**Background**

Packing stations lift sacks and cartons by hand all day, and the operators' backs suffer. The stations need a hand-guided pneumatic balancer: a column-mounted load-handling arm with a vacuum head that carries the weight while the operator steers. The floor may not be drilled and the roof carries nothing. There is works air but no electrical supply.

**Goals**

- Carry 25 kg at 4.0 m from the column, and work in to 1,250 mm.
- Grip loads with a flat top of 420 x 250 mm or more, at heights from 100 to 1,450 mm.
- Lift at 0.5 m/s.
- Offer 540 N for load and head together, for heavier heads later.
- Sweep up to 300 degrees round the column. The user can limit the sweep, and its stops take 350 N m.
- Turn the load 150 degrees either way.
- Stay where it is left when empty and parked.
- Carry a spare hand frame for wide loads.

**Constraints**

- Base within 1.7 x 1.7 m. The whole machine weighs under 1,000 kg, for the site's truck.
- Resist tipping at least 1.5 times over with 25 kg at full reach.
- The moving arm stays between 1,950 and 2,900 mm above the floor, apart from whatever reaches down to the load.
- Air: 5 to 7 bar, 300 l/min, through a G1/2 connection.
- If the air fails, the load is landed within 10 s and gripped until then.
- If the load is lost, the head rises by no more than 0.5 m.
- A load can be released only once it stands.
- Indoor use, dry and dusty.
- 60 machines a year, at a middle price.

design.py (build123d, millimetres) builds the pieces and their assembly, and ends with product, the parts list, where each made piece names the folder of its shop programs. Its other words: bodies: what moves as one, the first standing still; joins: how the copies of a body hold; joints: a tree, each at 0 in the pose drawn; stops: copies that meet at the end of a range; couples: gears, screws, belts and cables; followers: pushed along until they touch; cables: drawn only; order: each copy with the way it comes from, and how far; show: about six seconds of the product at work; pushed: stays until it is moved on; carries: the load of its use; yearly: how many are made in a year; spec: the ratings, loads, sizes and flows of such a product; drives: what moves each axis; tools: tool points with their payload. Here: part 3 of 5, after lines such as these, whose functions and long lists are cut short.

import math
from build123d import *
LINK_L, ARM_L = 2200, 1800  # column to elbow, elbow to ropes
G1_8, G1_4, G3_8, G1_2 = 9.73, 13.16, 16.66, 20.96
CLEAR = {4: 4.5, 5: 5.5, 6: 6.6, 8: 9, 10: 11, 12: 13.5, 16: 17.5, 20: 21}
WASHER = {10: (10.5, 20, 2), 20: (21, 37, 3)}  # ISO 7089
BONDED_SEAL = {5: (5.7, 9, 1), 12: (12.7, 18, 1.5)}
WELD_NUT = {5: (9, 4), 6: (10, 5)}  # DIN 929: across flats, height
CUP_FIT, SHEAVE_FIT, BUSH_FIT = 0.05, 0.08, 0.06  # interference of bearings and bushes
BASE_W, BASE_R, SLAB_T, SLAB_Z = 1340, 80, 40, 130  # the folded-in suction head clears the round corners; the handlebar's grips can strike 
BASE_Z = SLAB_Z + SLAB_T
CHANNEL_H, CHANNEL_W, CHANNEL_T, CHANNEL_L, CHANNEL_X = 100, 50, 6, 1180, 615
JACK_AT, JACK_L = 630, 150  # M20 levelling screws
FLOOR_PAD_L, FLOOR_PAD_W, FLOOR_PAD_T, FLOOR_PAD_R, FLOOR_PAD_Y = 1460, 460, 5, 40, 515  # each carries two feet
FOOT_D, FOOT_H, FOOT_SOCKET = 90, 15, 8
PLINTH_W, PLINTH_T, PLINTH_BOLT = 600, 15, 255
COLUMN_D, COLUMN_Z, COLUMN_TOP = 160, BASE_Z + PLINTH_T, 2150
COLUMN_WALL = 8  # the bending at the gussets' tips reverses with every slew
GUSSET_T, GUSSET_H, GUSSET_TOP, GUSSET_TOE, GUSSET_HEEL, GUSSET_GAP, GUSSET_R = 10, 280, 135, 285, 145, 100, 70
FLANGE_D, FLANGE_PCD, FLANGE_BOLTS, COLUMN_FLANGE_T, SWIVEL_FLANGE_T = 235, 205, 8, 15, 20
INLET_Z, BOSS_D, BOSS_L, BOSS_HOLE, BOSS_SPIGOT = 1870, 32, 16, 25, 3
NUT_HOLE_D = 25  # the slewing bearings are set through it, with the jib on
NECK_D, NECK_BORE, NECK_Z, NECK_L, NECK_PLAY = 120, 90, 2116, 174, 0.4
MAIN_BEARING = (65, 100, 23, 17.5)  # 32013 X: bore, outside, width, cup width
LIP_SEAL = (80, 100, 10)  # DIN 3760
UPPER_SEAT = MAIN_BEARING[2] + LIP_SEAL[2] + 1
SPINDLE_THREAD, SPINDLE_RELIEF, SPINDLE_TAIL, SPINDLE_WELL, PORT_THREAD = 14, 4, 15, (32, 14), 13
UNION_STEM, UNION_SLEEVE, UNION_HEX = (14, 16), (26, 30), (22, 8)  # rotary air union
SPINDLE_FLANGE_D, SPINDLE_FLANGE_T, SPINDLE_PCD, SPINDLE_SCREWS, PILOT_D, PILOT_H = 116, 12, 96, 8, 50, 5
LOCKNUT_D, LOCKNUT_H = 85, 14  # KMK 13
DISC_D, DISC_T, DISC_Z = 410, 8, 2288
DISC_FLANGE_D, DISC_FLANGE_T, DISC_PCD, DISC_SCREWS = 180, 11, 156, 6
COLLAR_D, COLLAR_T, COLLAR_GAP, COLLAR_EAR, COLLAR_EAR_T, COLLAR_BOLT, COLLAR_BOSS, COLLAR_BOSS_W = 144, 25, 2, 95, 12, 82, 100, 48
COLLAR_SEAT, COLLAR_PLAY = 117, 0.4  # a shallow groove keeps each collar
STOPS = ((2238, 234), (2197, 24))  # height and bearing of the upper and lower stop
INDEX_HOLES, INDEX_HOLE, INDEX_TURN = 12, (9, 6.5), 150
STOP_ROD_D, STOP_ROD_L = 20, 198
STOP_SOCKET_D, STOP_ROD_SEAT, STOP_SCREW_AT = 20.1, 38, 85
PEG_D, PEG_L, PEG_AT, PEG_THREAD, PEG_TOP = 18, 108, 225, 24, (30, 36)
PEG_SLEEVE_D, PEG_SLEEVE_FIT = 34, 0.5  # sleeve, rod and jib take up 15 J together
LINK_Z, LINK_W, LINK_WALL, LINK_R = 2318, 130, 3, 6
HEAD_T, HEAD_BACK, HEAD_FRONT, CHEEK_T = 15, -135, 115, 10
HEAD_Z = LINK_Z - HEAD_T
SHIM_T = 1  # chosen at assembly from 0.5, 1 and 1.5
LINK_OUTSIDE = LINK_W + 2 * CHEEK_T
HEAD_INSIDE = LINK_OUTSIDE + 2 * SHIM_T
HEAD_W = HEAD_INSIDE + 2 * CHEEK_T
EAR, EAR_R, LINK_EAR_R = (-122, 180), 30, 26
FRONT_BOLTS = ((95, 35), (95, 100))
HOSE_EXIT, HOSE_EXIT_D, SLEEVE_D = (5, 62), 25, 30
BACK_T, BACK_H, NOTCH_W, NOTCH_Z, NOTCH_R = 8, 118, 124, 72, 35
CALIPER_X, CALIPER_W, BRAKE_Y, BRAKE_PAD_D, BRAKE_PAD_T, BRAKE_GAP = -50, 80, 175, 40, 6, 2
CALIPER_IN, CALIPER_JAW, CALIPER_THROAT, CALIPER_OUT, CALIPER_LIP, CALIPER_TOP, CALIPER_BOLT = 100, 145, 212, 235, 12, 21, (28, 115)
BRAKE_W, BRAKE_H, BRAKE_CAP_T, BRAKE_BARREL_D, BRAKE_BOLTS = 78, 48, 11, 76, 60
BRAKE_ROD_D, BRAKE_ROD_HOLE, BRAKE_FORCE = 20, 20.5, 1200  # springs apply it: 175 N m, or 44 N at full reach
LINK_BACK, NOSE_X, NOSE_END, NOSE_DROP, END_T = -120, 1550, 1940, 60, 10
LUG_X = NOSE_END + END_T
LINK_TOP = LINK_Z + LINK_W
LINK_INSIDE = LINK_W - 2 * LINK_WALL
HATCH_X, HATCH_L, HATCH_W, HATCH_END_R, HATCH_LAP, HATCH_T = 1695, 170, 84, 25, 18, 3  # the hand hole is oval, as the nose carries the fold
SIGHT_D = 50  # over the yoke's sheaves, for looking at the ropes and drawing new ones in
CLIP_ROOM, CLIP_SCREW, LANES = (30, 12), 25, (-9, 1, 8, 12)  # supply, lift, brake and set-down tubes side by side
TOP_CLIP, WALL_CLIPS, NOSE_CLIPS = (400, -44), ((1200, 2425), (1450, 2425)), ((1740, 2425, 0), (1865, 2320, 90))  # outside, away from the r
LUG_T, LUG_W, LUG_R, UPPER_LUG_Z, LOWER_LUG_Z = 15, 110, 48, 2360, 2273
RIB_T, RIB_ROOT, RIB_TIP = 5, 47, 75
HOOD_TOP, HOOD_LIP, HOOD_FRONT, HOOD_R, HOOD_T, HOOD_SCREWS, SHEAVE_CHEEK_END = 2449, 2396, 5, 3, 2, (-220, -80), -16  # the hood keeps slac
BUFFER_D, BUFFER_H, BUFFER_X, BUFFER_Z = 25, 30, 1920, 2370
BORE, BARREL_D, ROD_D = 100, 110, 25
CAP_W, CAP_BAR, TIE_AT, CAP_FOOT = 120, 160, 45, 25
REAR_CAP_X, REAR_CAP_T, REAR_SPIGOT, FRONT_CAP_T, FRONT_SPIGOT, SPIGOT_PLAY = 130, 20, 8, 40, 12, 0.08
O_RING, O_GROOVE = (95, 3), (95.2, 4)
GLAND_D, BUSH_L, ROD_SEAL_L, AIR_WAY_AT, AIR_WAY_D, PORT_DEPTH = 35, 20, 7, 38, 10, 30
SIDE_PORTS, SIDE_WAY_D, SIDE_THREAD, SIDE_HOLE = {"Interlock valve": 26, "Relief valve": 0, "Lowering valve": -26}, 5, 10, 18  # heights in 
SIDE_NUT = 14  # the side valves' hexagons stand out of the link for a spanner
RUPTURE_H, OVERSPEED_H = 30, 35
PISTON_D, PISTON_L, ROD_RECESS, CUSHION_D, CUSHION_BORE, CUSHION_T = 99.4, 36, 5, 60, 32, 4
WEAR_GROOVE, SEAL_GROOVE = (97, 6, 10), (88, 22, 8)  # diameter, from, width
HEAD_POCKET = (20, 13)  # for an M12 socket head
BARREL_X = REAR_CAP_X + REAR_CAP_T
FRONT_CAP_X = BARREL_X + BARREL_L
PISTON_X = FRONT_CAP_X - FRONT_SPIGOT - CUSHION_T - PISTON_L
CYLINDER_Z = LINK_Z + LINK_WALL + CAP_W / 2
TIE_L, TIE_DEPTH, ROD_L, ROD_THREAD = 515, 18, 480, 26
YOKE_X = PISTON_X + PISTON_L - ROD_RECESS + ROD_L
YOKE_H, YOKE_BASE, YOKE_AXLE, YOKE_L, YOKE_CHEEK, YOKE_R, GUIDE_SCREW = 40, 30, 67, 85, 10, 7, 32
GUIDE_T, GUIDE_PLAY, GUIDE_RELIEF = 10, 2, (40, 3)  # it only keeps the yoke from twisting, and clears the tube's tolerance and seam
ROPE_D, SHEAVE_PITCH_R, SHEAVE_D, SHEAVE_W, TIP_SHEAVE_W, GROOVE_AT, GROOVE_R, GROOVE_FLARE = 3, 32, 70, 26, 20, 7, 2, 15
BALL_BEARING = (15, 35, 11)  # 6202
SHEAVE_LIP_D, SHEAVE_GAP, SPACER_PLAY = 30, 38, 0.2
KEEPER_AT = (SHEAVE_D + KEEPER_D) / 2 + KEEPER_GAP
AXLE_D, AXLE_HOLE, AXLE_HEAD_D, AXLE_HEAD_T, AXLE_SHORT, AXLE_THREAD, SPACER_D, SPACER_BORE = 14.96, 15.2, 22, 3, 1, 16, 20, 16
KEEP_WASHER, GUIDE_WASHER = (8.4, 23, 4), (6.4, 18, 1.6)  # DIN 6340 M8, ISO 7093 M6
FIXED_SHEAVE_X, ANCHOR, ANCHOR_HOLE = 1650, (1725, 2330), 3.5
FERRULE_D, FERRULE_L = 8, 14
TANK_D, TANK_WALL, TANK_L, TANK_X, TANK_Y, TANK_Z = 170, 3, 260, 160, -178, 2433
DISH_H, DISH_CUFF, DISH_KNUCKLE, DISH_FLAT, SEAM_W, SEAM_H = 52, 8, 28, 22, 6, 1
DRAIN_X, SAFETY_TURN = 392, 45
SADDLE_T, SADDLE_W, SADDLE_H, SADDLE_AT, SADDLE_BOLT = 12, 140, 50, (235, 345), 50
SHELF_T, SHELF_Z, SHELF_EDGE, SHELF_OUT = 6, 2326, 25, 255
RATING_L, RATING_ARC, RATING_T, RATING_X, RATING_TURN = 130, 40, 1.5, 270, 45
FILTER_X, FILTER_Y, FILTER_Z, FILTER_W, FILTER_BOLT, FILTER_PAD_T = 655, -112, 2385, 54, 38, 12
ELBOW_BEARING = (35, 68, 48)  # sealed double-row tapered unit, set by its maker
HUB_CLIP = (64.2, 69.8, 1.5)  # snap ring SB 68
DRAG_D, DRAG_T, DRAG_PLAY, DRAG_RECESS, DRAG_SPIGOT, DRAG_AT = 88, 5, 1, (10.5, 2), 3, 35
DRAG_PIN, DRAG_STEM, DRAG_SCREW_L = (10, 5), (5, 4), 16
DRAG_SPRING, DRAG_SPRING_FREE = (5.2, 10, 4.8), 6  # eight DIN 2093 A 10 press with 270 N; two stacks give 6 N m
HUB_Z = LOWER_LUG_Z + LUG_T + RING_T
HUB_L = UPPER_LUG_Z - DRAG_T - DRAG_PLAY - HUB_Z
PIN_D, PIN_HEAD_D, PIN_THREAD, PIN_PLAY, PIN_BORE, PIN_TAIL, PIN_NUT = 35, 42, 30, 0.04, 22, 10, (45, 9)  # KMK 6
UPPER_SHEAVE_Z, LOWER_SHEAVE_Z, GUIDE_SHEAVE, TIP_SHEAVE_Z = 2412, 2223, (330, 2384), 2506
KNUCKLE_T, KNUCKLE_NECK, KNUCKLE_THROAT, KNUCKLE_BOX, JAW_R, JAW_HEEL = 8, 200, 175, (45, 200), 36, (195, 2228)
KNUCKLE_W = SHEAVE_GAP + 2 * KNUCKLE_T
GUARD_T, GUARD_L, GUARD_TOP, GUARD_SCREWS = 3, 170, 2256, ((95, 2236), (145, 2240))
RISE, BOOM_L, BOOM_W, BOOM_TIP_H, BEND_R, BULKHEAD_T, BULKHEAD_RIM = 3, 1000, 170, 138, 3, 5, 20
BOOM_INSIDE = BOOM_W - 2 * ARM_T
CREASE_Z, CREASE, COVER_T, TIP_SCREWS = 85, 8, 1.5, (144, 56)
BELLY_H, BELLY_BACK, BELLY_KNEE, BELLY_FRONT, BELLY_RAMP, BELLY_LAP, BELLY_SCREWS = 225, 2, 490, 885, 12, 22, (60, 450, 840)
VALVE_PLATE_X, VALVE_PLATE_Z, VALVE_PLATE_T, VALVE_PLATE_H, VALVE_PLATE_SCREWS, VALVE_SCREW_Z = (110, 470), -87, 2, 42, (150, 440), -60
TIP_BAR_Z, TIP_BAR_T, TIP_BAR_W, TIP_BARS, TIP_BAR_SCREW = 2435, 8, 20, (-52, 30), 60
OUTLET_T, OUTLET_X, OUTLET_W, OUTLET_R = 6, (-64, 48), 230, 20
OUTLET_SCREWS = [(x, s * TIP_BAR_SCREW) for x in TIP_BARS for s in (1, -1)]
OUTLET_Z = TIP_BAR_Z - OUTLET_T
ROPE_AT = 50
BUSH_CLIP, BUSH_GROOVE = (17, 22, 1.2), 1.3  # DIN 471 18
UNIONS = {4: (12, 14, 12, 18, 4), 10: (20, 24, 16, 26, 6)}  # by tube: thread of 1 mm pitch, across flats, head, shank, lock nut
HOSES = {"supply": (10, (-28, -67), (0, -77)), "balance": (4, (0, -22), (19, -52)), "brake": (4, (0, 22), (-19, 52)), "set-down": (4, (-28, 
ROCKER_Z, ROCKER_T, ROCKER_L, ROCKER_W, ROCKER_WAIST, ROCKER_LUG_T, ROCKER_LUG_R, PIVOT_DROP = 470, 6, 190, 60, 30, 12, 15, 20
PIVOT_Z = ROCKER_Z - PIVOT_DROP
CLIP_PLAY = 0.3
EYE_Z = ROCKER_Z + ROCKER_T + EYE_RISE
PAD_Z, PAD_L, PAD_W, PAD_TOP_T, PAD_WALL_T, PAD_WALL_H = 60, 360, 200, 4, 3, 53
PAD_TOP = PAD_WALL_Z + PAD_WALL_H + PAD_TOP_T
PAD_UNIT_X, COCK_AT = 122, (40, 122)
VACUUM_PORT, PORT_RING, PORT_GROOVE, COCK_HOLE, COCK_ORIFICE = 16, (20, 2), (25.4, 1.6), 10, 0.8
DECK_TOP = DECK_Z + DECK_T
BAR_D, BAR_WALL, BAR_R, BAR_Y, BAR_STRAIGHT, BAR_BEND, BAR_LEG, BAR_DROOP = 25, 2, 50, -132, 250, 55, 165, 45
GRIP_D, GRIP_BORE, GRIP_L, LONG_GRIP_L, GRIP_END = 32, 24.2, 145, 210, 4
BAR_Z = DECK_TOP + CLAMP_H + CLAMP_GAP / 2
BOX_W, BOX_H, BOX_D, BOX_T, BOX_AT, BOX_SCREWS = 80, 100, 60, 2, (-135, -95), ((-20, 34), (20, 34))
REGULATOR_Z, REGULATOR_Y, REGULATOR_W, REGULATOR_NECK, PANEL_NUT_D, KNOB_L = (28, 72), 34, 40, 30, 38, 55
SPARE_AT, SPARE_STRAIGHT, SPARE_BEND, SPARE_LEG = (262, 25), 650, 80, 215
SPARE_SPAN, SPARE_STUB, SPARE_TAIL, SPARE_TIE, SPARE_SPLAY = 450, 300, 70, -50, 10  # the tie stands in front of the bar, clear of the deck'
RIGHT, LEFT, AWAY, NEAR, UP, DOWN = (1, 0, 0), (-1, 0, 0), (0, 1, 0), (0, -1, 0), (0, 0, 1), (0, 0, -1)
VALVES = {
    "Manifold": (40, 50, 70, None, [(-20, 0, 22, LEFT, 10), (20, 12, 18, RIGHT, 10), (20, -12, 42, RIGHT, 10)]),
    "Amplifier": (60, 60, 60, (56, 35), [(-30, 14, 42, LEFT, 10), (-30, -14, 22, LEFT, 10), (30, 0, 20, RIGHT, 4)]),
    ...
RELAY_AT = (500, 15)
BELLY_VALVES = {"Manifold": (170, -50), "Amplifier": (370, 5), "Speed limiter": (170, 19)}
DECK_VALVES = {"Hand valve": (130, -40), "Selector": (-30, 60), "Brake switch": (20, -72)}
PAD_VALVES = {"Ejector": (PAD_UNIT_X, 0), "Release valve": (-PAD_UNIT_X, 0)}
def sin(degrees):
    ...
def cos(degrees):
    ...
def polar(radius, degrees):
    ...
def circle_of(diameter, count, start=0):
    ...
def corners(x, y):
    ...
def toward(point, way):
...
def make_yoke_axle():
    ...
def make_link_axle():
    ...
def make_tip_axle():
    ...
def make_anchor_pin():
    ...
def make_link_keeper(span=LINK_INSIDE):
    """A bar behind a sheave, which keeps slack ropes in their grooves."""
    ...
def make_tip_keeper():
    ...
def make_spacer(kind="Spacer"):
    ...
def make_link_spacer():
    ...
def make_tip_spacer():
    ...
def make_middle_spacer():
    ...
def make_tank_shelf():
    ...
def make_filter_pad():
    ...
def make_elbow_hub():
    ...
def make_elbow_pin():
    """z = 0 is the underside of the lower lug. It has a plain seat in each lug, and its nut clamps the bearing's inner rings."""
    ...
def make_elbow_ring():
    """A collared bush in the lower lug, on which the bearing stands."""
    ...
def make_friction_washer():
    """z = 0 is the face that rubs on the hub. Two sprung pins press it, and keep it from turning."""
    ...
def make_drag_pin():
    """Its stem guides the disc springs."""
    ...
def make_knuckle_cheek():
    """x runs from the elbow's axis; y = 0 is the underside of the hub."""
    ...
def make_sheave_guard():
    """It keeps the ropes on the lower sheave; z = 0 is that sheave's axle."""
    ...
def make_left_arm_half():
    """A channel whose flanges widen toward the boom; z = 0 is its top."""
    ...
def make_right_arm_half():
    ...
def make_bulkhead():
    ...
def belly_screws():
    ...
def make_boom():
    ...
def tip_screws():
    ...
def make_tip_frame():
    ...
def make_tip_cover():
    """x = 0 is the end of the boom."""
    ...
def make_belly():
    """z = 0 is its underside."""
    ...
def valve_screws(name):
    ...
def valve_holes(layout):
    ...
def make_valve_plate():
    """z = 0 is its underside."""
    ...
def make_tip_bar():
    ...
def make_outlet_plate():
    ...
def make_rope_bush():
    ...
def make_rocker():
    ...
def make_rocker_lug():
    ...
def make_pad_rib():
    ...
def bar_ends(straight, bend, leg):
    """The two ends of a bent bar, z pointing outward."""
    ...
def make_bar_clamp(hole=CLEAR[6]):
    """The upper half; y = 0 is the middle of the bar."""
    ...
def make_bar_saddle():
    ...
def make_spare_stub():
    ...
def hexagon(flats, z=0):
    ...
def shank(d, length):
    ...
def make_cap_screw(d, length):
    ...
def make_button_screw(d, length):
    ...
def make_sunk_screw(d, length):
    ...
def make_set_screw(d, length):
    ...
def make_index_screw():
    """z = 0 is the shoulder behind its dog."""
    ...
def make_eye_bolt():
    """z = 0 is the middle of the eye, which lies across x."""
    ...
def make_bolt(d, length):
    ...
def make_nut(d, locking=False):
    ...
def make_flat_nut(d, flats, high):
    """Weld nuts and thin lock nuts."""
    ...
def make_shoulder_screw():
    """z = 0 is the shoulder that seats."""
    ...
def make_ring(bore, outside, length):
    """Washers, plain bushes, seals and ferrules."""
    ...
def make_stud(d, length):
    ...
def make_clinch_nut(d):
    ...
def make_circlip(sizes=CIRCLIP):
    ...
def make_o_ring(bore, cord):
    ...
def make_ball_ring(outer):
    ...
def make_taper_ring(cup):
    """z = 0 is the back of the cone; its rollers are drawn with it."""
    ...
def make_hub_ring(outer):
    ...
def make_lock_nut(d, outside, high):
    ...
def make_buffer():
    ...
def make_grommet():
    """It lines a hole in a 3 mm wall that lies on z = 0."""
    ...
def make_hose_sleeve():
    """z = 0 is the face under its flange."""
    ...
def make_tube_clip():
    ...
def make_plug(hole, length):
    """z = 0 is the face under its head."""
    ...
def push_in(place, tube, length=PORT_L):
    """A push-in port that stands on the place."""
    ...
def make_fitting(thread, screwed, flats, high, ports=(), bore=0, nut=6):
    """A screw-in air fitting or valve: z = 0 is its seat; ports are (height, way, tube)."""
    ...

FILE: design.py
def make_blocking_valve():
    """A banjo valve, tightened by the hexagon on its top."""
    with BuildPart() as valve:
        add(make_fitting(G3_8, 10, 21, 38, [(16, RIGHT, 10), (30, LEFT, 4)], 10))
        extrude(hexagon(17, 38), 8)
    return valve.part


def make_inline_valve(thread, screwed, flats, high, bore):
    """A valve with a male and a female end; z = 0 is its seat."""
    with BuildPart() as valve:
        add(make_fitting(thread, screwed, flats, high))
        extrude(hexagon(flats, high), -8)
        drill([Pos(0, 0, high)], thread, screwed + 2)
        Hole(bore / 2)
    return valve.part


def make_hose_union(tube):
    """A straight push-in bulkhead union; z = 0 is the face under its hexagon."""
    thread, flats, head, length, _ = UNIONS[tube]
    with BuildPart() as union:
        revolve(half_section(*shank(thread, length), (thread / 2, 0), (thread / 2, head), (0, head)))
        extrude(hexagon(flats), 5)
        drill([Pos(0, 0, head), toward((0, 0, -length), DOWN)], tube, 1.5 * tube)
        Hole(0.35 * tube)
    return union.part


def make_union_nut(tube):
    thread, flats, _, _, high = UNIONS[tube]
    return make_flat_nut(thread, flats, high)


def make_union_rotor():
    """z = 0 is its seat."""
    with BuildPart() as rotor:
        revolve(half_section(*shank(G3_8, 10), (G3_8 / 2, 0), (UNION_STEM[0] / 2, 0), (UNION_STEM[0] / 2, UNION_HEX[1] + UNION_STEM[1]), (0, UNION_HEX[1] + UNION_STEM[1])))
        extrude(hexagon(UNION_HEX[0]), UNION_HEX[1])
        Hole(4.5)
    return rotor.part


def make_union_sleeve():
    with BuildPart() as union_sleeve:
        revolve(sleeve(9, *UNION_SLEEVE, outer=1))
        push_in(Pos(0, 0, UNION_SLEEVE[1]), 12)
        drill([toward((0, 0, 0), DOWN)], UNION_STEM[0] + 0.05, UNION_STEM[1])
        Hole(4.5)
    return union_sleeve.part


def make_grease_nipple():
    with BuildPart() as nipple:
        revolve(half_section(*shank(6, 6), (3, 0), (2.5, 0), (2.5, 7), (3.25, 8.5), (2, 11), (0, 11)))
        extrude(hexagon(7), 3)
    return nipple.part


def tank_section(inset):
    """Half of the receiver along its axis: each end has a flat, a crown, a knuckle and a cuff."""
    r, knuckle = TANK_D / 2 - inset, DISH_KNUCKLE - inset
    x, z = TANK_D / 2 - DISH_KNUCKLE - DISH_FLAT, DISH_H - DISH_CUFF - DISH_KNUCKLE
    span = (x * x + z * z) / (2 * z)
    angle = math.degrees(math.asin(x / span))
    with BuildSketch(Plane.XZ) as section:
        with BuildLine():
            Polyline((0, TANK_L / 2), (0, inset - DISH_H), (DISH_FLAT, inset - DISH_H))
            CenterArc((DISH_FLAT, span + DISH_KNUCKLE - DISH_H), span + knuckle, -90, angle)
            CenterArc((r - knuckle, -DISH_CUFF), knuckle, angle - 90, 90 - angle)
            Line((r, -DISH_CUFF), (r, TANK_L / 2))
            mirror(about=Plane.XZ.offset(-TANK_L / 2))
        make_face()
    return section.sketch


def tank_ports():
    """Outlet, inlet, drain and safety valve."""
    return [toward((0, 0, -DISH_H - BOSS_L), DOWN), Pos(0, 0, TANK_L + DISH_H + BOSS_L), *[radial(TANK_D / 2 + BOSS_L, a, DRAIN_X - TANK_X) for a in (270, SAFETY_TURN)]]


def tank_feet():
    return [toward((s * SADDLE_BOLT, SHELF_Z + SHELF_T - TANK_Z, x - TANK_X), NEAR) for x in SADDLE_AT for s in (1, -1)]


def make_receiver():
    """z runs along it from the first seam, and y is up."""
    with BuildPart() as receiver:
        revolve(tank_section(0))
        for z in (0, TANK_L):
            revolve(Pos(0, 0, z - SEAM_W / 2) * sleeve(0, TANK_D + 2 * SEAM_H, SEAM_W, outer=SEAM_H))
        for x in SADDLE_AT:
            with Locations((0, SHELF_Z + SHELF_T - TANK_Z, x - TANK_X)):
                Box(SADDLE_W, SADDLE_H, SADDLE_T, align=(Align.CENTER, Align.MIN, Align.CENTER))
        revolve(Pos(0, 0, RATING_X - TANK_X) * Rot(0, 0, 180 - RATING_TURN - RATING_ARC / 2) * sleeve(TANK_D - TANK_WALL, TANK_D + 2 * RATING_T, RATING_L), revolution_arc=RATING_ARC)
        with Locations(*tank_ports()):
            Cylinder(BOSS_D / 2, BOSS_L + 2 * TANK_WALL, align=(Align.CENTER, Align.CENTER, Align.MAX))
        revolve(tank_section(TANK_WALL), mode=Mode.SUBTRACT)
        drill(tank_ports(), G3_8, BOSS_L + 2 * TANK_WALL)  # ISO 228 G3/8
        drill(tank_feet(), 6, 13)
    return receiver.part


def make_inlet():
    with BuildPart() as inlet:
        revolve(half_section(*shank(G1_2, 20), (G1_2 / 2, 0), (12, 0), (12, 35), (0, 35)))
        extrude(hexagon(27), 9)
        Hole(6)
    return inlet.part


def make_coupling():
    with BuildPart() as coupling:
        revolve(half_section((6, 0), (12, 0), (12, 30), (15, 30), (15, 60), (8, 60), (8, 80), (6, 80)))
    return coupling.part


def make_brake_cylinder():
    bolts = corners(BRAKE_BOLTS / 2, BRAKE_BOLTS / 2)
    with BuildPart() as cylinder:
        with BuildSketch(Plane.XY, Plane.XY.offset(BRAKE_H - BRAKE_CAP_T)):
            RectangleRounded(BRAKE_W, BRAKE_W, 8)
        extrude(amount=BRAKE_CAP_T)
        with BuildSketch():
            Circle(BRAKE_BARREL_D / 2)
        extrude(amount=BRAKE_H)
        drill([Pos(x, y, BRAKE_H) for x, y in bolts], CLEAR[6], BRAKE_H)
        drill([Pos(x, y, BRAKE_H) for x, y in bolts], 11, 6)
        drill([toward((0, 0, 0), DOWN)], BRAKE_ROD_D + 0.1, 30)
        push_in(Pos(0, 0, BRAKE_H), 6)
    return cylinder.part


def make_brake_ram():
    with BuildPart() as ram:
        revolve(sleeve(0, BRAKE_ROD_D, LINK_Z + CALIPER_TOP + 30 - DISC_Z - DISC_T - BRAKE_GAP - BRAKE_PAD_T))
    return ram.part


def make_service_unit():
    """Shut-off valve, regulator and gauge on a wall bracket; x runs with the air."""
    back = -LINK_W / 2 - FILTER_PAD_T - FILTER_Y
    with BuildPart() as unit:
        Box(FILTER_W, FILTER_W, FILTER_W)
        with Locations((0, back, 0)):
            Box(2 * FILTER_BOLT + 20, 3, 30, align=(Align.CENTER, Align.MAX, Align.CENTER))
            Box(30, back, 30, align=(Align.CENTER, Align.MAX, Align.CENTER))
        drill([toward((s * FILTER_BOLT, back, 0), AWAY) for s in (1, -1)], CLEAR[6], 3)
        revolve(half_section((0, 0), (22, 0), (22, 50), (15, 58), (17, 60), (16, 95), (0, 95)))
        with Locations(toward((0, 0, 0), NEAR)):
            Cylinder(20, 42, align=(Align.CENTER, Align.CENTER, Align.MIN))
        with Locations((-45, 0, -18)):
            Box(70, 18, 18)
        with Locations((-85, 0, -18)):
            Box(44, 40, 44)
        with Locations(toward((-85, -20, -18), NEAR)):
            Cylinder(15, 20, align=(Align.CENTER, Align.CENTER, Align.MIN))
        push_in(toward((-107, 0, -18), LEFT), 12)
        push_in(toward((FILTER_W / 2, -12, -18), RIGHT), 10)
        push_in(toward((FILTER_W / 2, -12, 18), RIGHT), 6)
    return unit.part


def make_filter_bowl():
    with BuildPart() as bowl:
        revolve(half_section((0, 0), (25, 0), (25, -20), (23, -22), (23, -95, 10), (6, -95), (4, -118), (0, -118)))
    return bowl.part


def make_valve(name):
    """z = 0 is the face that it is screwed on by."""
    length, width, height, cap, ports = VALVES[name]
    with BuildPart() as valve:
        with BuildSketch():
            RectangleRounded(length, width, 3)
        extrude(amount=height)
        if cap:
            revolve(half_section((0, height), (cap[0] / 2, height), (cap[0] / 2, height + cap[1], 3), (0, height + cap[1])))
        for x, y, z, direction, tube in ports:
            push_in(toward((x, y, z), direction), tube)
        drill([toward((x, y, 0), DOWN) for x, y in valve_screws(name)], *((CLEAR[5], height) if name == "Brake relay" else (5, 12)))
        if name in PAD_VALVES:
            drill([toward((0, 0, 0), DOWN)], VACUUM_PORT, height / 2)
            revolve(sleeve(PORT_RING[0], *PORT_GROOVE), mode=Mode.SUBTRACT)
        if name == "Hand valve":
            extrude(Plane.XZ * outline((0, height + 8), (60, height - 4), (75, height + 12), (72, height + 16), (58, height + 4), (0, height + 18)), 10, both=True)
    return valve.part


def make_regulator():
    """z = 0 is the back of the panel; the knob is toward +z."""
    with BuildPart() as regulator:
        Box(REGULATOR_W, REGULATOR_W, 45, align=(Align.CENTER, Align.CENTER, Align.MAX))
        revolve(half_section((0, 0), (REGULATOR_NECK / 2, 0), (REGULATOR_NECK / 2, 14), (REGULATOR_NECK / 2 - 1, 14), (REGULATOR_NECK / 2 - 0.5, KNOB_L + 8, 3), (0, KNOB_L + 8)))
        push_in(toward((0, REGULATOR_W / 2, -12), AWAY), 6)
        push_in(toward((0, REGULATOR_W / 2, -34), AWAY), 4)
    return regulator.part


def make_panel_nut():
    with BuildPart() as nut:
        revolve(sleeve(REGULATOR_NECK, PANEL_NUT_D, 10, outer=1))
    return nut.part


def make_vent_cock():
    with BuildPart() as cock:
        add(make_fitting(G1_8, 8, 16, 26, bore=COCK_ORIFICE))
        with Locations((0, 0, 17)):
            Box(8, 22, 8, align=(Align.CENTER, Align.MIN, Align.CENTER))
        with Locations((12, 22, 17)):
            Box(70, 4, 9, align=(Align.MAX, Align.MIN, Align.CENTER))
    return cock.part


def make_grip(length=GRIP_L):
    """z = 0 is the end of the tube in it."""
    r = GRIP_D / 2
    with BuildPart() as grip:
        revolve(half_section((0, 0), (GRIP_BORE / 2, 0), (GRIP_BORE / 2, GRIP_END - length), (r, GRIP_END - length), (r, GRIP_END, 3), (0, GRIP_END)))
    return grip.part


# Places that several copies share
FLIP = Rot(180, 0, 0)
SIDES = (1, -1)
HALVES = [Rot(0, 0, 0), Rot(0, 0, 180)]
CHANNELS = [turn * Plane(origin=(CHANNEL_X, 0, SLAB_Z - CHANNEL_H / 2), x_dir=UP, z_dir=AWAY).location for turn in HALVES]
JACKS = corners(JACK_AT, JACK_AT)
COLLARS = [Pos(0, 0, z) * Rot(0, 0, bearing - 90) for z, bearing in STOPS]
INDEXES = [place * radial(COLLAR_SEAT / 2, INDEX_TURN, COLLAR_T / 2) for place in COLLARS]
ROTARY = Pos(0, 0, NECK_Z - SPINDLE_TAIL) * FLIP
SPINDLE_PORT = Pos(0, 0, HEAD_Z + PILOT_H - SPINDLE_WELL[1])
MAIN_SEATS = [Pos(0, 0, NECK_Z), Pos(0, 0, NECK_Z + NECK_L - UPPER_SEAT + MAIN_BEARING[2]) * FLIP]
ELBOW = HEAD * Pos(LINK_L, 0, 0)
RIB_TURN = math.degrees(math.atan2(RIB_ROOT, LINK_L - LUG_X - RIB_TIP))
RIBS = [ELBOW * Pos(-RIB_TIP, 0, 0) * Rot(0, 0, -s * RIB_TURN) * upright(0, max(s, 0) * RIB_T, LOWER_LUG_Z + LUG_T) for s in SIDES]
DRAGS = [ELBOW * Pos(0, s * DRAG_AT, HUB_Z + HUB_L + DRAG_T - DRAG_RECESS[1]) for s in SIDES]
CALIPER = HEAD * across(CALIPER_X, 0, LINK_Z)
BRAKE = HEAD * Pos(CALIPER_X, -BRAKE_Y, 0)
EARS = [HEAD * toward((EAR[0], s * HEAD_W / 2, LINK_Z + EAR[1]), (0, s, 0)) for s in SIDES]
BACK = HEAD * across(LINK_BACK - BACK_T, 0, LINK_Z)
FRONTS = [HEAD * toward((x, s * HEAD_W / 2, LINK_Z + z), (0, s, 0)) for s in SIDES for x, z in FRONT_BOLTS]
NOSE = HEAD * Pos(0, 0, LINK_TOP)
CLIPS = [HEAD * Pos(*TOP_CLIP, LINK_TOP), *[HEAD * on_far_wall(*clip) for clip in WALL_CLIPS + NOSE_CLIPS]]
CYLINDER = HEAD * across(0, 0, CYLINDER_Z)
YOKE = HEAD * Pos(YOKE_X, 0, CYLINDER_Z)
TANK = HEAD * across(TANK_X, TANK_Y, TANK_Z)
TANK_PORTS = [TANK * place for place in tank_ports()]
RUPTURE = HEAD * Pos(FRONT_CAP_X + FRONT_CAP_T / 2, 0, CYLINDER_Z + CAP_W / 2)
BLOCKER = RUPTURE * Pos(0, 0, RUPTURE_H)
SIDE_AT = {name: HEAD * Pos(FRONT_CAP_X + FRONT_CAP_T / 2, CAP_W / 2, CYLINDER_Z + z) * Rot(-90, 0, 0) for name, z in SIDE_PORTS.items()}
REAR_PORT = CYLINDER * Pos(0, 0, REAR_CAP_X) * FLIP
FILTER = HEAD * Pos(FILTER_X, FILTER_Y, FILTER_Z)
INLET = toward((-COLUMN_D / 2 - BOSS_L, 0, INLET_Z), LEFT)
COUPLING = toward((-900, 60, 15), (*polar(1, 215), 0))

# Axles, each as (middle, span): z runs toward its head. Then the sheaves on them, from the yoke to the tip.
YOKE_PIN = (YOKE * upright(YOKE_AXLE, 0, 0), 2 * (SHEAVE_GAP + YOKE_CHEEK))
LINK_PIN = (HEAD * upright(FIXED_SHEAVE_X, 0, CYLINDER_Z), LINK_W)
ANCHOR_PIN = (HEAD * upright(ANCHOR[0], 0, ANCHOR[1]), LINK_W)
ELBOW_PINS = [(place, KNUCKLE_W) for place in (ELBOW * upright(-SHEAVE_PITCH_R, 0, UPPER_SHEAVE_Z), ARM * upright(SHEAVE_PITCH_R, 0, LOWER_SHEAVE_Z), ARM * upright(GUIDE_SHEAVE[0], 0, GUIDE_SHEAVE[1]))]
TIP_PIN = (HOOK * upright(-SHEAVE_PITCH_R, 0, TIP_SHEAVE_Z), BOOM_W)
AXLES = [YOKE_PIN, LINK_PIN, ANCHOR_PIN, *ELBOW_PINS, TIP_PIN]
TWIN_SHEAVES = [*[YOKE_PIN[0] * Pos(0, 0, s * SHEAVE_GAP / 2) for s in SIDES], LINK_PIN[0], *[place for place, _ in ELBOW_PINS]]
TIP_SHEAVES = [TIP_PIN[0] * Pos(0, 0, s * ROPE_AT) for s in SIDES]
SHEAVES = TWIN_SHEAVES + TIP_SHEAVES
BESIDE_BEARING = [Pos(0, 0, BALL_BEARING[2] / 2), FLIP * Pos(0, 0, BALL_BEARING[2] / 2)]

VALVE_AT = {
    "Brake relay": HEAD * Pos(*RELAY_AT, LINK_TOP),
    **{name: BOOM * Pos(x, y, VALVE_PLATE_Z) * FLIP for name, (x, y) in BELLY_VALVES.items()},
    **{name: HANDLE * Pos(x, y, DECK_TOP) for name, (x, y) in DECK_VALVES.items()},
    **{name: PAD * Pos(x, y, PAD_TOP) for name, (x, y) in PAD_VALVES.items()},
}
BAR = HANDLE * Pos(0, BAR_Y, BAR_Z) * Rot(BAR_DROOP, 0, 0)
BOX = HANDLE * Pos(*BOX_AT, DECK_TOP)
REGULATORS = [BOX * Pos(BOX_T - BOX_W / 2, REGULATOR_Y, z) * Rot(0, -90, 0) for z in REGULATOR_Z]
COCK = PAD * upright(COCK_AT[0], -PAD_W / 2, COCK_AT[1])
PAD_SCREWS = [PAD * Pos(x, y, PAD_TOP - PAD_TOP_T) * FLIP for x, y in valve_holes(PAD_VALVES)]
PIVOT = HOOK * toward((0, 0, PIVOT_Z), RIGHT)
ROPE_ENDS = [HOOK * Pos(0, s * ROPE_AT, 0) for s in (-1, 1)]
UNION_AT = {name: (HOOK * Pos(*upper, OUTLET_Z) * FLIP, HOOK * Pos(*lower, ROCKER_Z + ROCKER_T)) for name, (_, upper, lower) in HOSES.items()}
PILOT_UNIONS = [UNION_AT[name][end] for end in (0, 1) for name in HOSES if name != "supply"]
SPARE_TILT = math.degrees(math.asin((PLINTH_T + BAR_D / 2 - GRIP_D / 2) / -bar_ends(SPARE_STRAIGHT, SPARE_BEND, SPARE_LEG + 4)[0].position.Y))
SPARE = Pos(*SPARE_AT, COLUMN_Z + BAR_D / 2) * Rot(0, 0, 90) * Rot(SPARE_TILT, 0, 0)
STUBS = [SPARE * toward((s * SPARE_SPAN / 2, SPARE_TIE, BAR_D), (-s * sin(SPARE_SPLAY), -cos(SPARE_SPLAY), 0)) * Pos(0, 0, -SPARE_TAIL) for s in SIDES]
SPARE_ENDS = [SPARE * end for end in bar_ends(SPARE_STRAIGHT, SPARE_BEND, SPARE_LEG)] + [place * Pos(0, 0, SPARE_STUB) for place in STUBS]

if __name__ == "__main__":
    channel, rib, floor_pad, foot, gusset = make_channel(), make_channel_rib(), make_floor_pad(), make_foot(), make_gusset()
    collar, stop_rod, head_cheek, link_cheek, fork_rib = make_stop_collar(), make_stop_rod(), make_head_cheek(), make_link_cheek(), make_fork_rib()
    sheave_cheek, knuckle_cheek = make_sheave_cheek(), make_knuckle_cheek()
    sheave, tip_sheave, spacer, link_spacer, tip_spacer, elbow_axle = make_sheave(), make_tip_sheave(), make_spacer(), make_link_spacer(), make_tip_spacer(), make_elbow_axle()
    cushion, bush, clamp, drag_pin, pad_rib = make_cushion(), make_rope_bush(), make_bar_clamp(), make_drag_pin(), make_pad_rib()
    shim, circlip, stub, grip, bar_saddle = make_cheek_shim(), make_circlip(), make_spare_stub(), make_grip(), make_bar_saddle()
    inner, outer, ferrule, regulator = make_ball_ring(False), make_ball_ring(True), make_ring(ROPE_D, FERRULE_D, FERRULE_L), make_regulator()
    m5x10, m5x12, m6x12, m8x16 = make_button_screw(5, 10), make_button_screw(5, 12), make_button_screw(6, 12), make_button_screw(8, 16)
    washer10, washer20, long_grip = make_ring(*WASHER[10]), make_ring(*WASHER[20]), make_grip(LONG_GRIP_L)
    assembly = Compound(children=[
        Pos(0, 0, SLAB_Z) * make_slab(),  # Ballast slab-1
        *[place * channel for place in CHANNELS],  # Base channel
        *[place * Pos(0, CHANNEL_T, k * (CHANNEL_L - CHANNEL_T) / 2 - CHANNEL_T / 2) * rib for place in CHANNELS for k in (-1, 0, 1)],  # Channel rib
        *[Pos(0, s * FLOOR_PAD_Y, 0) * floor_pad for s in SIDES],  # Floor pad
        *[Pos(x, y, FLOOR_PAD_T) * foot for x, y in JACKS],  # Levelling foot
        *[Pos(x, y, FLOOR_PAD_T + FOOT_H - FOOT_SOCKET + JACK_L) * make_set_screw(20, JACK_L) for x, y in JACKS],  # Levelling screw
        *[Pos(x, y, SLAB_Z) * FLIP * make_nut(20) for x, y in JACKS],  # Levelling nut
        Pos(0, 0, BASE_Z) * make_foot_plate(),  # Foot plate-1
        *[Pos(x, y, COLUMN_Z) * make_sunk_screw(16, 40) for x, y in PLINTH_BOLTS],  # Foot screw
        Pos(0, 0, COLUMN_Z) * make_column(),  # Column-1
        *[Rot(0, 0, 45 + 90 * k) * upright(0, GUSSET_T / 2, COLUMN_Z) * gusset for k in range(4)],  # Gusset
        Pos(0, 0, COLUMN_TOP - COLUMN_FLANGE_T) * make_column_flange(),  # Column flange-1
        INLET * Pos(0, 0, -BOSS_L) * make_inlet_boss(),  # Inlet boss-1
        INLET * make_inlet(),  # Air inlet-1
        NUT_HOLE * make_plug(NUT_HOLE_D, COLUMN_WALL + 2),  # Column plug-1
        COUPLING * make_coupling(),  # Supply coupling-1
        Pos(0, 0, NECK_Z) * make_swivel_housing(),  # Swivel housing-1

        Pos(0, 0, COLUMN_TOP) * make_swivel_flange(),  # Swivel flange-1
        Pos(0, 0, DISC_Z - DISC_FLANGE_T) * make_disc_flange(),  # Disc flange-1
        *[Pos(x, y, COLUMN_TOP + SWIVEL_FLANGE_T) * make_bolt(12, 60) for x, y in FLANGE_HOLES],  # Flange bolt
        *[Pos(x, y, COLUMN_TOP - COLUMN_FLANGE_T) * FLIP * make_nut(12, True) for x, y in FLANGE_HOLES],  # Flange nut
        Pos(0, 0, DISC_Z) * make_brake_disc(),  # Brake disc-1
        *[Pos(x, y, DISC_Z + DISC_T) * make_sunk_screw(8, 20) for x, y in circle_of(DISC_PCD, DISC_SCREWS)],  # Disc screw
        *[place * make_taper_ring(True) for place in MAIN_SEATS],  # Main bearing cup
        *[place * make_taper_ring(False) for place in MAIN_SEATS],  # Main bearing cone
        Pos(0, 0, NECK_Z + NECK_L - LIP_SEAL[2]) * make_ring(*LIP_SEAL),  # Lip seal-1
        HEAD * Pos(0, 0, HEAD_Z) * make_spindle(),  # Spindle-1
        HEAD * Pos(0, 0, NECK_Z - LOCKNUT_H) * make_lock_nut(MAIN_BEARING[0], LOCKNUT_D, LOCKNUT_H),  # Lock nut-1
        NIPPLE * make_grease_nipple(),  # Grease nipple-1
        ROTARY * make_union_rotor(),  # Rotary union-1
        ROTARY * Pos(0, 0, UNION_HEX[1]) * make_union_sleeve(),  # Union sleeve-1
        SPINDLE_PORT * make_fitting(G3_8, 10, 19, 12, [(12, UP, 12)], 9),  # Spindle fitting-1
        *[place * turn * collar for place in COLLARS for turn in HALVES],  # Stop collar
        *[place * turn * toward((COLLAR_BOLT, COLLAR_GAP / 2 + COLLAR_EAR_T, COLLAR_T / 2), AWAY) * make_cap_screw(8, 25) for place in COLLARS for turn in HALVES],  # Collar screw
        *[place * toward((0, COLLAR_BOSS - STOP_ROD_SEAT, COLLAR_T / 2), AWAY) * stop_rod for place in COLLARS],  # Stop rod
        *[place * toward((STOP_ROD_D / 2 + 10, STOP_SCREW_AT, COLLAR_T / 2), RIGHT) * make_set_screw(6, 10) for place in COLLARS],  # Stop screw
        *[place * make_index_screw() for place in INDEXES],  # Index screw
        HEAD * Pos(0, 0, HEAD_Z) * make_head_plate(),  # Head plate-1
        *[HEAD * upright(0, y, LINK_Z) * head_cheek for y in (HEAD_W / 2, -HEAD_INSIDE / 2)],  # Head cheek
        BACK * make_head_back(),  # Head back-1
        *[BACK * Pos(y, z) * FLIP * make_button_screw(5, 16) for y, z in back_screws()],  # Back screw
        *[HEAD * Pos(x, y, LINK_Z) * make_sunk_screw(10, 25) for x, y in circle_of(SPINDLE_PCD, SPINDLE_SCREWS)],  # Spindle screw
        HEAD * Pos(0, PEG_AT, HEAD_Z - PEG_L) * make_stop_peg(),  # Stop peg-1
        HEAD * Pos(0, PEG_AT, HEAD_Z - PEG_L) * make_ring(PEG_D - PEG_SLEEVE_FIT, PEG_SLEEVE_D, PEG_L - PEG_TOP[1] - 1),  # Peg sleeve-1
        HEAD * Pos(0, PEG_AT, LINK_Z) * make_bolt(12, 35),  # Peg bolt-1
        CALIPER * make_caliper(),  # Caliper-1
        *[CALIPER * toward((-CALIPER_BOLT[1], 0, s * CALIPER_BOLT[0]), AWAY) * make_shoulder_screw() for s in SIDES],  # Caliper screw
        *[BRAKE * Pos(0, 0, z) * make_ring(0, BRAKE_PAD_D, BRAKE_PAD_T) for z in (DISC_Z - BRAKE_GAP - BRAKE_PAD_T, DISC_Z + DISC_T + BRAKE_GAP)],  # Brake pad
        BRAKE * Pos(0, 0, LINK_Z + CALIPER_TOP) * make_brake_cylinder(),  # Brake cylinder-1
        BRAKE * Pos(0, 0, DISC_Z + DISC_T + BRAKE_GAP + BRAKE_PAD_T) * make_brake_ram(),  # Brake ram-1
        *[BRAKE * Pos(x, y, LINK_Z + CALIPER_TOP + BRAKE_H - 6) * make_cap_screw(6, 55) for x, y in corners(BRAKE_BOLTS / 2, BRAKE_BOLTS / 2)],  # Brake screw
        HEAD * across(0, 0, LINK_Z + LINK_W / 2) * make_link_tube(),  # Link tube-1
        *[HEAD * place * make_grommet() for place in (Pos(0, 0, LINK_Z), upright(HOSE_EXIT[0], -LINK_INSIDE / 2, LINK_Z + HOSE_EXIT[1]))],  # Hose grommet
        HEAD * Pos(YOKE_X + YOKE_AXLE, 0, LINK_TOP) * make_plug(SIGHT_D, LINK_WALL + 2),  # Sight plug-1
        HEAD * upright(HOSE_EXIT[0], -HEAD_W / 2, LINK_Z + HOSE_EXIT[1]) * make_hose_sleeve(),  # Hose sleeve-1
        *[place * make_tube_clip() for place in CLIPS],  # Tube clip
        *[place * Pos(0, CLIP_SCREW, 3) * make_button_screw(5, 6) for place in CLIPS],  # Clip screw
        *[HEAD * upright(0, y, LINK_Z) * link_cheek for y in (LINK_OUTSIDE / 2, -LINK_W / 2)],  # Link cheek
        *[HEAD * upright(0, y, LINK_Z) * shim for y in (HEAD_INSIDE / 2, -LINK_OUTSIDE / 2)],  # Cheek shim
        *[place * washer20 for place in EARS],  # Ear washer
        *[place * Pos(0, 0, WASHER[20][2]) * make_bolt(20, 50) for place in EARS],  # Ear bolt
        *[place * Pos(0, 0, -2 * CHEEK_T - SHIM_T) * FLIP * make_nut(20, True) for place in EARS],  # Ear nut
        *[place * washer10 for place in FRONTS],  # Link washer
        *[place * Pos(0, 0, WASHER[10][2]) * make_bolt(10, 25) for place in FRONTS],  # Link bolt
        NOSE * make_left_nose_half(),  # Left nose half-1
        NOSE * make_right_nose_half(),  # Right nose half-1
        HEAD * across(NOSE_END, 0, LINK_Z - NOSE_DROP) * make_nose_end(),  # Nose end-1
        HEAD * Pos(HATCH_X, 0, LINK_TOP) * make_hatch(),  # Hatch-1
        *[HEAD * Pos(x, y, LINK_TOP + HATCH_T) * m5x10 for x, y in HATCH_SCREWS],  # Hatch screw
        *[HEAD * Pos(x, y, LINK_TOP - LINK_WALL) * FLIP * make_flat_nut(5, *WELD_NUT[5]) for x, y in HATCH_SCREWS],  # Hatch nut
        LINK_PIN[0] * Pos(KEEPER_AT, 0) * make_link_keeper(),  # Link keeper-1
        ELBOW * Pos(0, 0, UPPER_LUG_Z) * make_upper_lug(),  # Upper lug-1
        ELBOW * Pos(0, 0, LOWER_LUG_Z) * make_lower_lug(),  # Lower lug-1
        *[place * fork_rib for place in RIBS],  # Fork rib
        *[ELBOW * upright(0, y, UPPER_LUG_Z + LUG_T) * sheave_cheek for y in (KNUCKLE_W / 2, -SHEAVE_GAP / 2)],  # Sheave cheek
        ELBOW * Pos(0, 0, HOOD_TOP) * make_sheave_hood(),  # Sheave hood-1
        *[ELBOW * Pos(x, s * (KNUCKLE_W - KNUCKLE_T) / 2, HOOD_TOP + HOOD_T) * make_button_screw(4, 10) for x in HOOD_SCREWS for s in SIDES],  # Hood screw
        *[HEAD * toward((BUFFER_X, s * LINK_W / 2, BUFFER_Z), (0, s, 0)) * make_buffer() for s in SIDES],  # Elbow buffer
        *[HEAD * toward((BUFFER_X, s * LINK_INSIDE / 2, BUFFER_Z), (0, -s, 0)) * make_flat_nut(6, *WELD_NUT[6]) for s in SIDES],  # Buffer nut
        CYLINDER * Pos(0, 0, REAR_CAP_X) * make_rear_cap(),  # Rear cap-1
        REAR_PORT * make_inline_valve(G1_4, 9, 19, OVERSPEED_H, 8),  # Overspeed valve-1
        REAR_PORT * Pos(0, 0, OVERSPEED_H) * make_fitting(G1_4, 9, 17, 22, bore=8),  # Vent silencer-1
        CYLINDER * Pos(0, 0, BARREL_X) * make_barrel(),  # Cylinder barrel-1
        CYLINDER * Pos(0, 0, FRONT_CAP_X) * make_front_cap(),  # Front cap-1
        CYLINDER * Pos(0, 0, FRONT_CAP_X - FRONT_SPIGOT / 2) * make_o_ring(*O_RING),  # Cap O-ring-1
        CYLINDER * Pos(0, 0, FRONT_CAP_X + FRONT_CAP_T - BUSH_L - ROD_SEAL_L - 1) * make_ring(ROD_D - 0.6, GLAND_D + 0.6, ROD_SEAL_L),  # Rod seal-1
        CYLINDER * Pos(0, 0, FRONT_CAP_X + FRONT_CAP_T - BUSH_L) * make_ring(ROD_D + 0.06, GLAND_D + BUSH_FIT, BUSH_L),  # Rod bush-1
        *[CYLINDER * Pos(x, y, FRONT_CAP_X + TIE_DEPTH - TIE_L) * FLIP * make_stud(8, TIE_L) for x, y in corners(TIE_AT, TIE_AT)],  # Tie rod
        *[CYLINDER * Pos(x, y, REAR_CAP_X) * FLIP * make_nut(8, True) for x, y in corners(TIE_AT, TIE_AT)],  # Tie nut
        *[HEAD * Pos(x, s * CAP_FOOT, LINK_Z) * FLIP * m8x16 for x in (REAR_CAP_X + REAR_CAP_T / 2, FRONT_CAP_X + FRONT_CAP_T / 2) for s in SIDES],  # Cylinder screw
        RUPTURE * make_inline_valve(G3_8, 10, 21, RUPTURE_H, 10),  # Rupture valve-1
        BLOCKER * make_blocking_valve(),  # Blocking valve-1
        SIDE_AT["Interlock valve"] * make_fitting(G1_8, 7, 14, 50, [(38, LEFT, 4), (20, RIGHT, 4)], 4, SIDE_NUT),  # Interlock valve-1
        SIDE_AT["Relief valve"] * make_fitting(G1_8, 7, 14, 40, bore=5, nut=SIDE_NUT),  # Relief valve-1
        SIDE_AT["Lowering valve"] * make_fitting(G1_8, 7, 14, 42, [(30, LEFT, 4)], 4, SIDE_NUT),  # Lowering valve-1
        CYLINDER * Pos(0, 0, PISTON_X) * make_piston(),  # Piston-1
        CYLINDER * Pos(0, 0, PISTON_X + WEAR_GROOVE[1]) * make_ring(WEAR_GROOVE[0], BORE - 0.08, WEAR_GROOVE[2]),  # Wear ring-1
        CYLINDER * Pos(0, 0, PISTON_X + SEAL_GROOVE[1] + 0.5) * make_ring(SEAL_GROOVE[0] - 0.6, BORE + 0.8, SEAL_GROOVE[2] - 1),  # Piston seal-1
        *[CYLINDER * Pos(0, 0, x) * cushion for x in (PISTON_X - CUSHION_T, PISTON_X + PISTON_L)],  # Cushion
        CYLINDER * Pos(0, 0, YOKE_X - ROD_L) * make_piston_rod(),  # Piston rod-1
        CYLINDER * Pos(0, 0, PISTON_X + HEAD_POCKET[1]) * FLIP * make_ring(*BONDED_SEAL[12]),  # Piston screw seal-1
        *[place * make_cap_screw(12, 40) for place in (CYLINDER * Pos(0, 0, PISTON_X + HEAD_POCKET[1] - BONDED_SEAL[12][2]) * FLIP, CYLINDER * Pos(0, 0, YOKE_X + YOKE_BASE - HEAD_POCKET[1]))],  # Rod screw
        YOKE * make_yoke(),  # Yoke-1
        CYLINDER * Pos(0, 0, YOKE_X - GUIDE_T) * make_yoke_guide(),  # Yoke guide-1
        *[YOKE * toward((-GUIDE_T, s * GUIDE_SCREW, 0), LEFT) * make_ring(*GUIDE_WASHER) for s in SIDES],  # Guide washer
        *[YOKE * toward((-GUIDE_T - GUIDE_WASHER[2], s * GUIDE_SCREW, 0), LEFT) * make_button_screw(6, 25) for s in SIDES],  # Guide screw
        *[place * sheave for place in TWIN_SHEAVES],  # Twin sheave
        *[place * tip_sheave for place in TIP_SHEAVES],  # Tip sheave
        *[place * Pos(0, 0, -BALL_BEARING[2] / 2) * outer for place in SHEAVES],  # Sheave bearing outer
        *[place * Pos(0, 0, -BALL_BEARING[2] / 2) * inner for place in SHEAVES],  # Sheave bearing inner
        *[place * BESIDE_BEARING[0] * circlip for place in SHEAVES],  # Circlip
        *[place * side * spacer for place in TWIN_SHEAVES for side in BESIDE_BEARING],  # Spacer
        *[LINK_PIN[0] * side * Pos(0, 0, SHEAVE_GAP / 2) * link_spacer for side in (FLIP, Location())],  # Link spacer
        *[place * side * tip_spacer for place, side in zip(TIP_SHEAVES, BESIDE_BEARING)],  # Tip spacer
        TIP_SHEAVES[1] * BESIDE_BEARING[0] * make_middle_spacer(),  # Middle spacer-1
        YOKE_PIN[0] * Pos(0, 0, YOKE_PIN[1] / 2) * make_yoke_axle(),  # Yoke axle-1
        LINK_PIN[0] * Pos(0, 0, LINK_PIN[1] / 2) * make_link_axle(),  # Link axle-1
        ANCHOR_PIN[0] * Pos(0, 0, ANCHOR_PIN[1] / 2) * make_anchor_pin(),  # Anchor pin-1
        *[place * Pos(0, 0, span / 2) * elbow_axle for place, span in ELBOW_PINS],  # Elbow axle
        TIP_PIN[0] * Pos(0, 0, TIP_PIN[1] / 2) * make_tip_axle(),  # Tip axle-1
        *[place * FLIP * Pos(0, 0, span / 2) * make_ring(*KEEP_WASHER) for place, span in AXLES],  # Axle washer
        *[place * FLIP * Pos(0, 0, span / 2 + KEEP_WASHER[2]) * m8x16 for place, span in AXLES],  # Axle screw
        *[ANCHOR_PIN[0] * toward((AXLE_D / 2, 0, SHEAVE_GAP / 2 + s * GROOVE_AT), RIGHT) * ferrule for s in SIDES],  # Ferrule
        TANK * make_receiver(),  # Receiver-1
        HEAD * Pos(0, 0, SHELF_Z) * make_tank_shelf(),  # Receiver shelf-1
        *[HEAD * Pos(x, TANK_Y + s * SADDLE_BOLT, SHELF_Z) * FLIP * make_button_screw(6, 16) for x in SADDLE_AT for s in SIDES],  # Receiver screw
        TANK_PORTS[0] * make_fitting(G3_8, 10, 21, 28, [(17, AWAY, 10)], 10),  # Receiver elbow-1
        TANK_PORTS[1] * make_fitting(G3_8, 10, 21, 34, [(24, LEFT, 10)], 10),  # Non-return valve-1
        TANK_PORTS[2] * make_fitting(G3_8, 10, 21, 18, bore=6),  # Drain valve-1
        TANK_PORTS[3] * make_fitting(G3_8, 10, 21, 42, bore=8),  # Safety valve-1
        HEAD * upright(FILTER_X, -LINK_W / 2, FILTER_Z) * make_filter_pad(),  # Filter pad-1
        FILTER * make_service_unit(),  # Service unit-1
        FILTER * Pos(0, 0, -FILTER_W / 2) * make_filter_bowl(),  # Filter bowl-1
        *[HEAD * toward((FILTER_X + s * FILTER_BOLT, -LINK_W / 2 - FILTER_PAD_T - 3, FILTER_Z), NEAR) * m6x12 for s in SIDES],  # Filter screw
        ARM * Pos(0, 0, HUB_Z) * make_elbow_hub(),  # Elbow hub-1
        ARM * Pos(0, 0, HUB_Z) * make_hub_ring(True),  # Elbow bearing cup-1
        ARM * Pos(0, 0, HUB_Z) * make_hub_ring(False),  # Elbow bearing cone-1
        ARM * Pos(0, 0, HUB_Z + ELBOW_BEARING[2]) * make_circlip(HUB_CLIP),  # Hub clip-1
        ELBOW * Pos(0, 0, LOWER_LUG_Z) * make_elbow_ring(),  # Elbow ring-1
        ELBOW * Pos(0, 0, HUB_Z + HUB_L) * make_friction_washer(),  # Friction washer-1
        ELBOW * Pos(0, 0, LOWER_LUG_Z) * make_elbow_pin(),  # Elbow pin-1
        ELBOW * Pos(0, 0, LOWER_LUG_Z - PIN_NUT[1]) * make_lock_nut(PIN_THREAD, *PIN_NUT),  # Pin nut-1
        *[place * drag_pin for place in DRAGS],  # Drag pin
        *[place * Pos(0, 0, DRAG_PIN[1]) * make_ring(*DRAG_SPRING) for place in DRAGS],  # Drag spring
        *[place * Pos(0, 0, DRAG_PIN[1] + DRAG_SPRING[2] + DRAG_SCREW_L) * make_set_screw(12, DRAG_SCREW_L) for place in DRAGS],  # Drag screw
        *[ELBOW * Pos(0, s * DRAG_AT, UPPER_LUG_Z + LUG_T) * make_flat_nut(12, 18, 6) for s in SIDES],  # Drag nut
        *[ARM * upright(0, y, HUB_Z) * knuckle_cheek for y in (KNUCKLE_W / 2, -SHEAVE_GAP / 2)],  # Knuckle cheek
        ARM * Pos(0, 0, LOWER_SHEAVE_Z) * make_sheave_guard(),  # Sheave guard-1
        *[ARM * toward((x, s * (KNUCKLE_W / 2 + GUARD_T), z), (0, s, 0)) * m5x10 for s in SIDES for x, z in GUARD_SCREWS],  # Guard screw
        ROOT * make_left_arm_half(),  # Left arm half-1
        ROOT * make_right_arm_half(),  # Right arm half-1
        BOOM * across(-BULKHEAD_T, 0, 0) * make_bulkhead(),  # Bulkhead-1
        BOOM * make_boom(),  # Boom-1
        BOOM * across(BOOM_L - BULKHEAD_T, 0, 0) * make_tip_frame(),  # Tip frame-1
        BOOM * Pos(BOOM_L, 0, 0) * make_tip_cover(),  # Tip cover-1
        *[BOOM * toward((BOOM_L + COVER_T, y, z), RIGHT) * make_button_screw(5, 8) for y, z in tip_screws()],  # Tip screw
        BOOM * Pos(0, 0, -BELLY_H) * make_belly(),  # Belly cover-1
        *[BOOM * toward((x, s * (BOOM_INSIDE / 2 - COVER_T), z), (0, -s, 0)) * make_clinch_nut(5) for s in SIDES for x, z in belly_screws()],  # Belly nut
        *[BOOM * toward((x, s * BOOM_W / 2, z), (0, s, 0)) * m5x10 for s in SIDES for x, z in belly_screws()],  # Belly screw
        BOOM * Pos(0, 0, VALVE_PLATE_Z) * make_valve_plate(),  # Valve plate-1
        *[BOOM * toward((x, s * (BOOM_INSIDE / 2 - VALVE_PLATE_T), VALVE_SCREW_Z), (0, -s, 0)) * make_clinch_nut(6) for s in SIDES for x in VALVE_PLATE_SCREWS],  # Plate nut
        *[BOOM * toward((x, s * BOOM_W / 2, VALVE_SCREW_Z), (0, s, 0)) * m6x12 for s in SIDES for x in VALVE_PLATE_SCREWS],  # Plate screw
        VALVE_AT["Manifold"] * make_valve("Manifold"),  # Manifold-1
        VALVE_AT["Amplifier"] * make_valve("Amplifier"),  # Amplifier-1
        VALVE_AT["Speed limiter"] * make_valve("Speed limiter"),  # Speed limiter-1
        VALVE_AT["Brake relay"] * make_valve("Brake relay"),  # Brake relay-1
        *[VALVE_AT["Brake relay"] * Pos(x, y, VALVES["Brake relay"][2]) * make_cap_screw(5, 30) for x, y in valve_screws("Brake relay")],  # Relay screw
        *[BOOM * Pos(x, y, VALVE_PLATE_Z + VALVE_PLATE_T) * m5x12 for x, y in valve_holes(BELLY_VALVES)],  # Valve screw
        *[HOOK * Pos(x, 0, TIP_BAR_Z) * make_tip_bar() for x in TIP_BARS],  # Tip bar
        TIP_PIN[0] * Pos(polar(KEEPER_AT, 45)) * make_tip_keeper(),  # Tip keeper-1
        HOOK * Pos(0, 0, OUTLET_Z) * make_outlet_plate(),  # Outlet plate-1
        *[HOOK * Pos(x, y, OUTLET_Z) * FLIP * make_button_screw(6, 16) for x, y in OUTLET_SCREWS],  # Outlet screw
        *[HOOK * Pos(0, s * ROPE_AT, OUTLET_Z) * bush for s in SIDES],  # Rope bush
        *[HOOK * Pos(0, s * ROPE_AT, TIP_BAR_Z + CLIP_PLAY) * make_circlip(BUSH_CLIP) for s in SIDES],  # Bush clip
        *[place * make_hose_union(10) for place in UNION_AT["supply"]],  # Supply union
        *[place * FLIP * Pos(0, 0, t) * make_union_nut(10) for place, t in zip(UNION_AT["supply"], (OUTLET_T, ROCKER_T))],  # Supply union nut
        *[place * make_hose_union(4) for place in PILOT_UNIONS],  # Pilot union
        *[place * FLIP * Pos(0, 0, t) * make_union_nut(4) for place, t in zip(PILOT_UNIONS, 3 * [OUTLET_T] + 3 * [ROCKER_T])],  # Pilot union nut
        HOOK * Pos(0, 0, ROCKER_Z) * make_rocker(),  # Rocker-1
        HOOK * across(-ROCKER_LUG_T / 2, 0, PIVOT_Z) * make_rocker_lug(),  # Rocker lug-1
        *[place * Pos(0, 0, EYE_Z) * make_eye_bolt() for place in ROPE_ENDS],  # Eye bolt
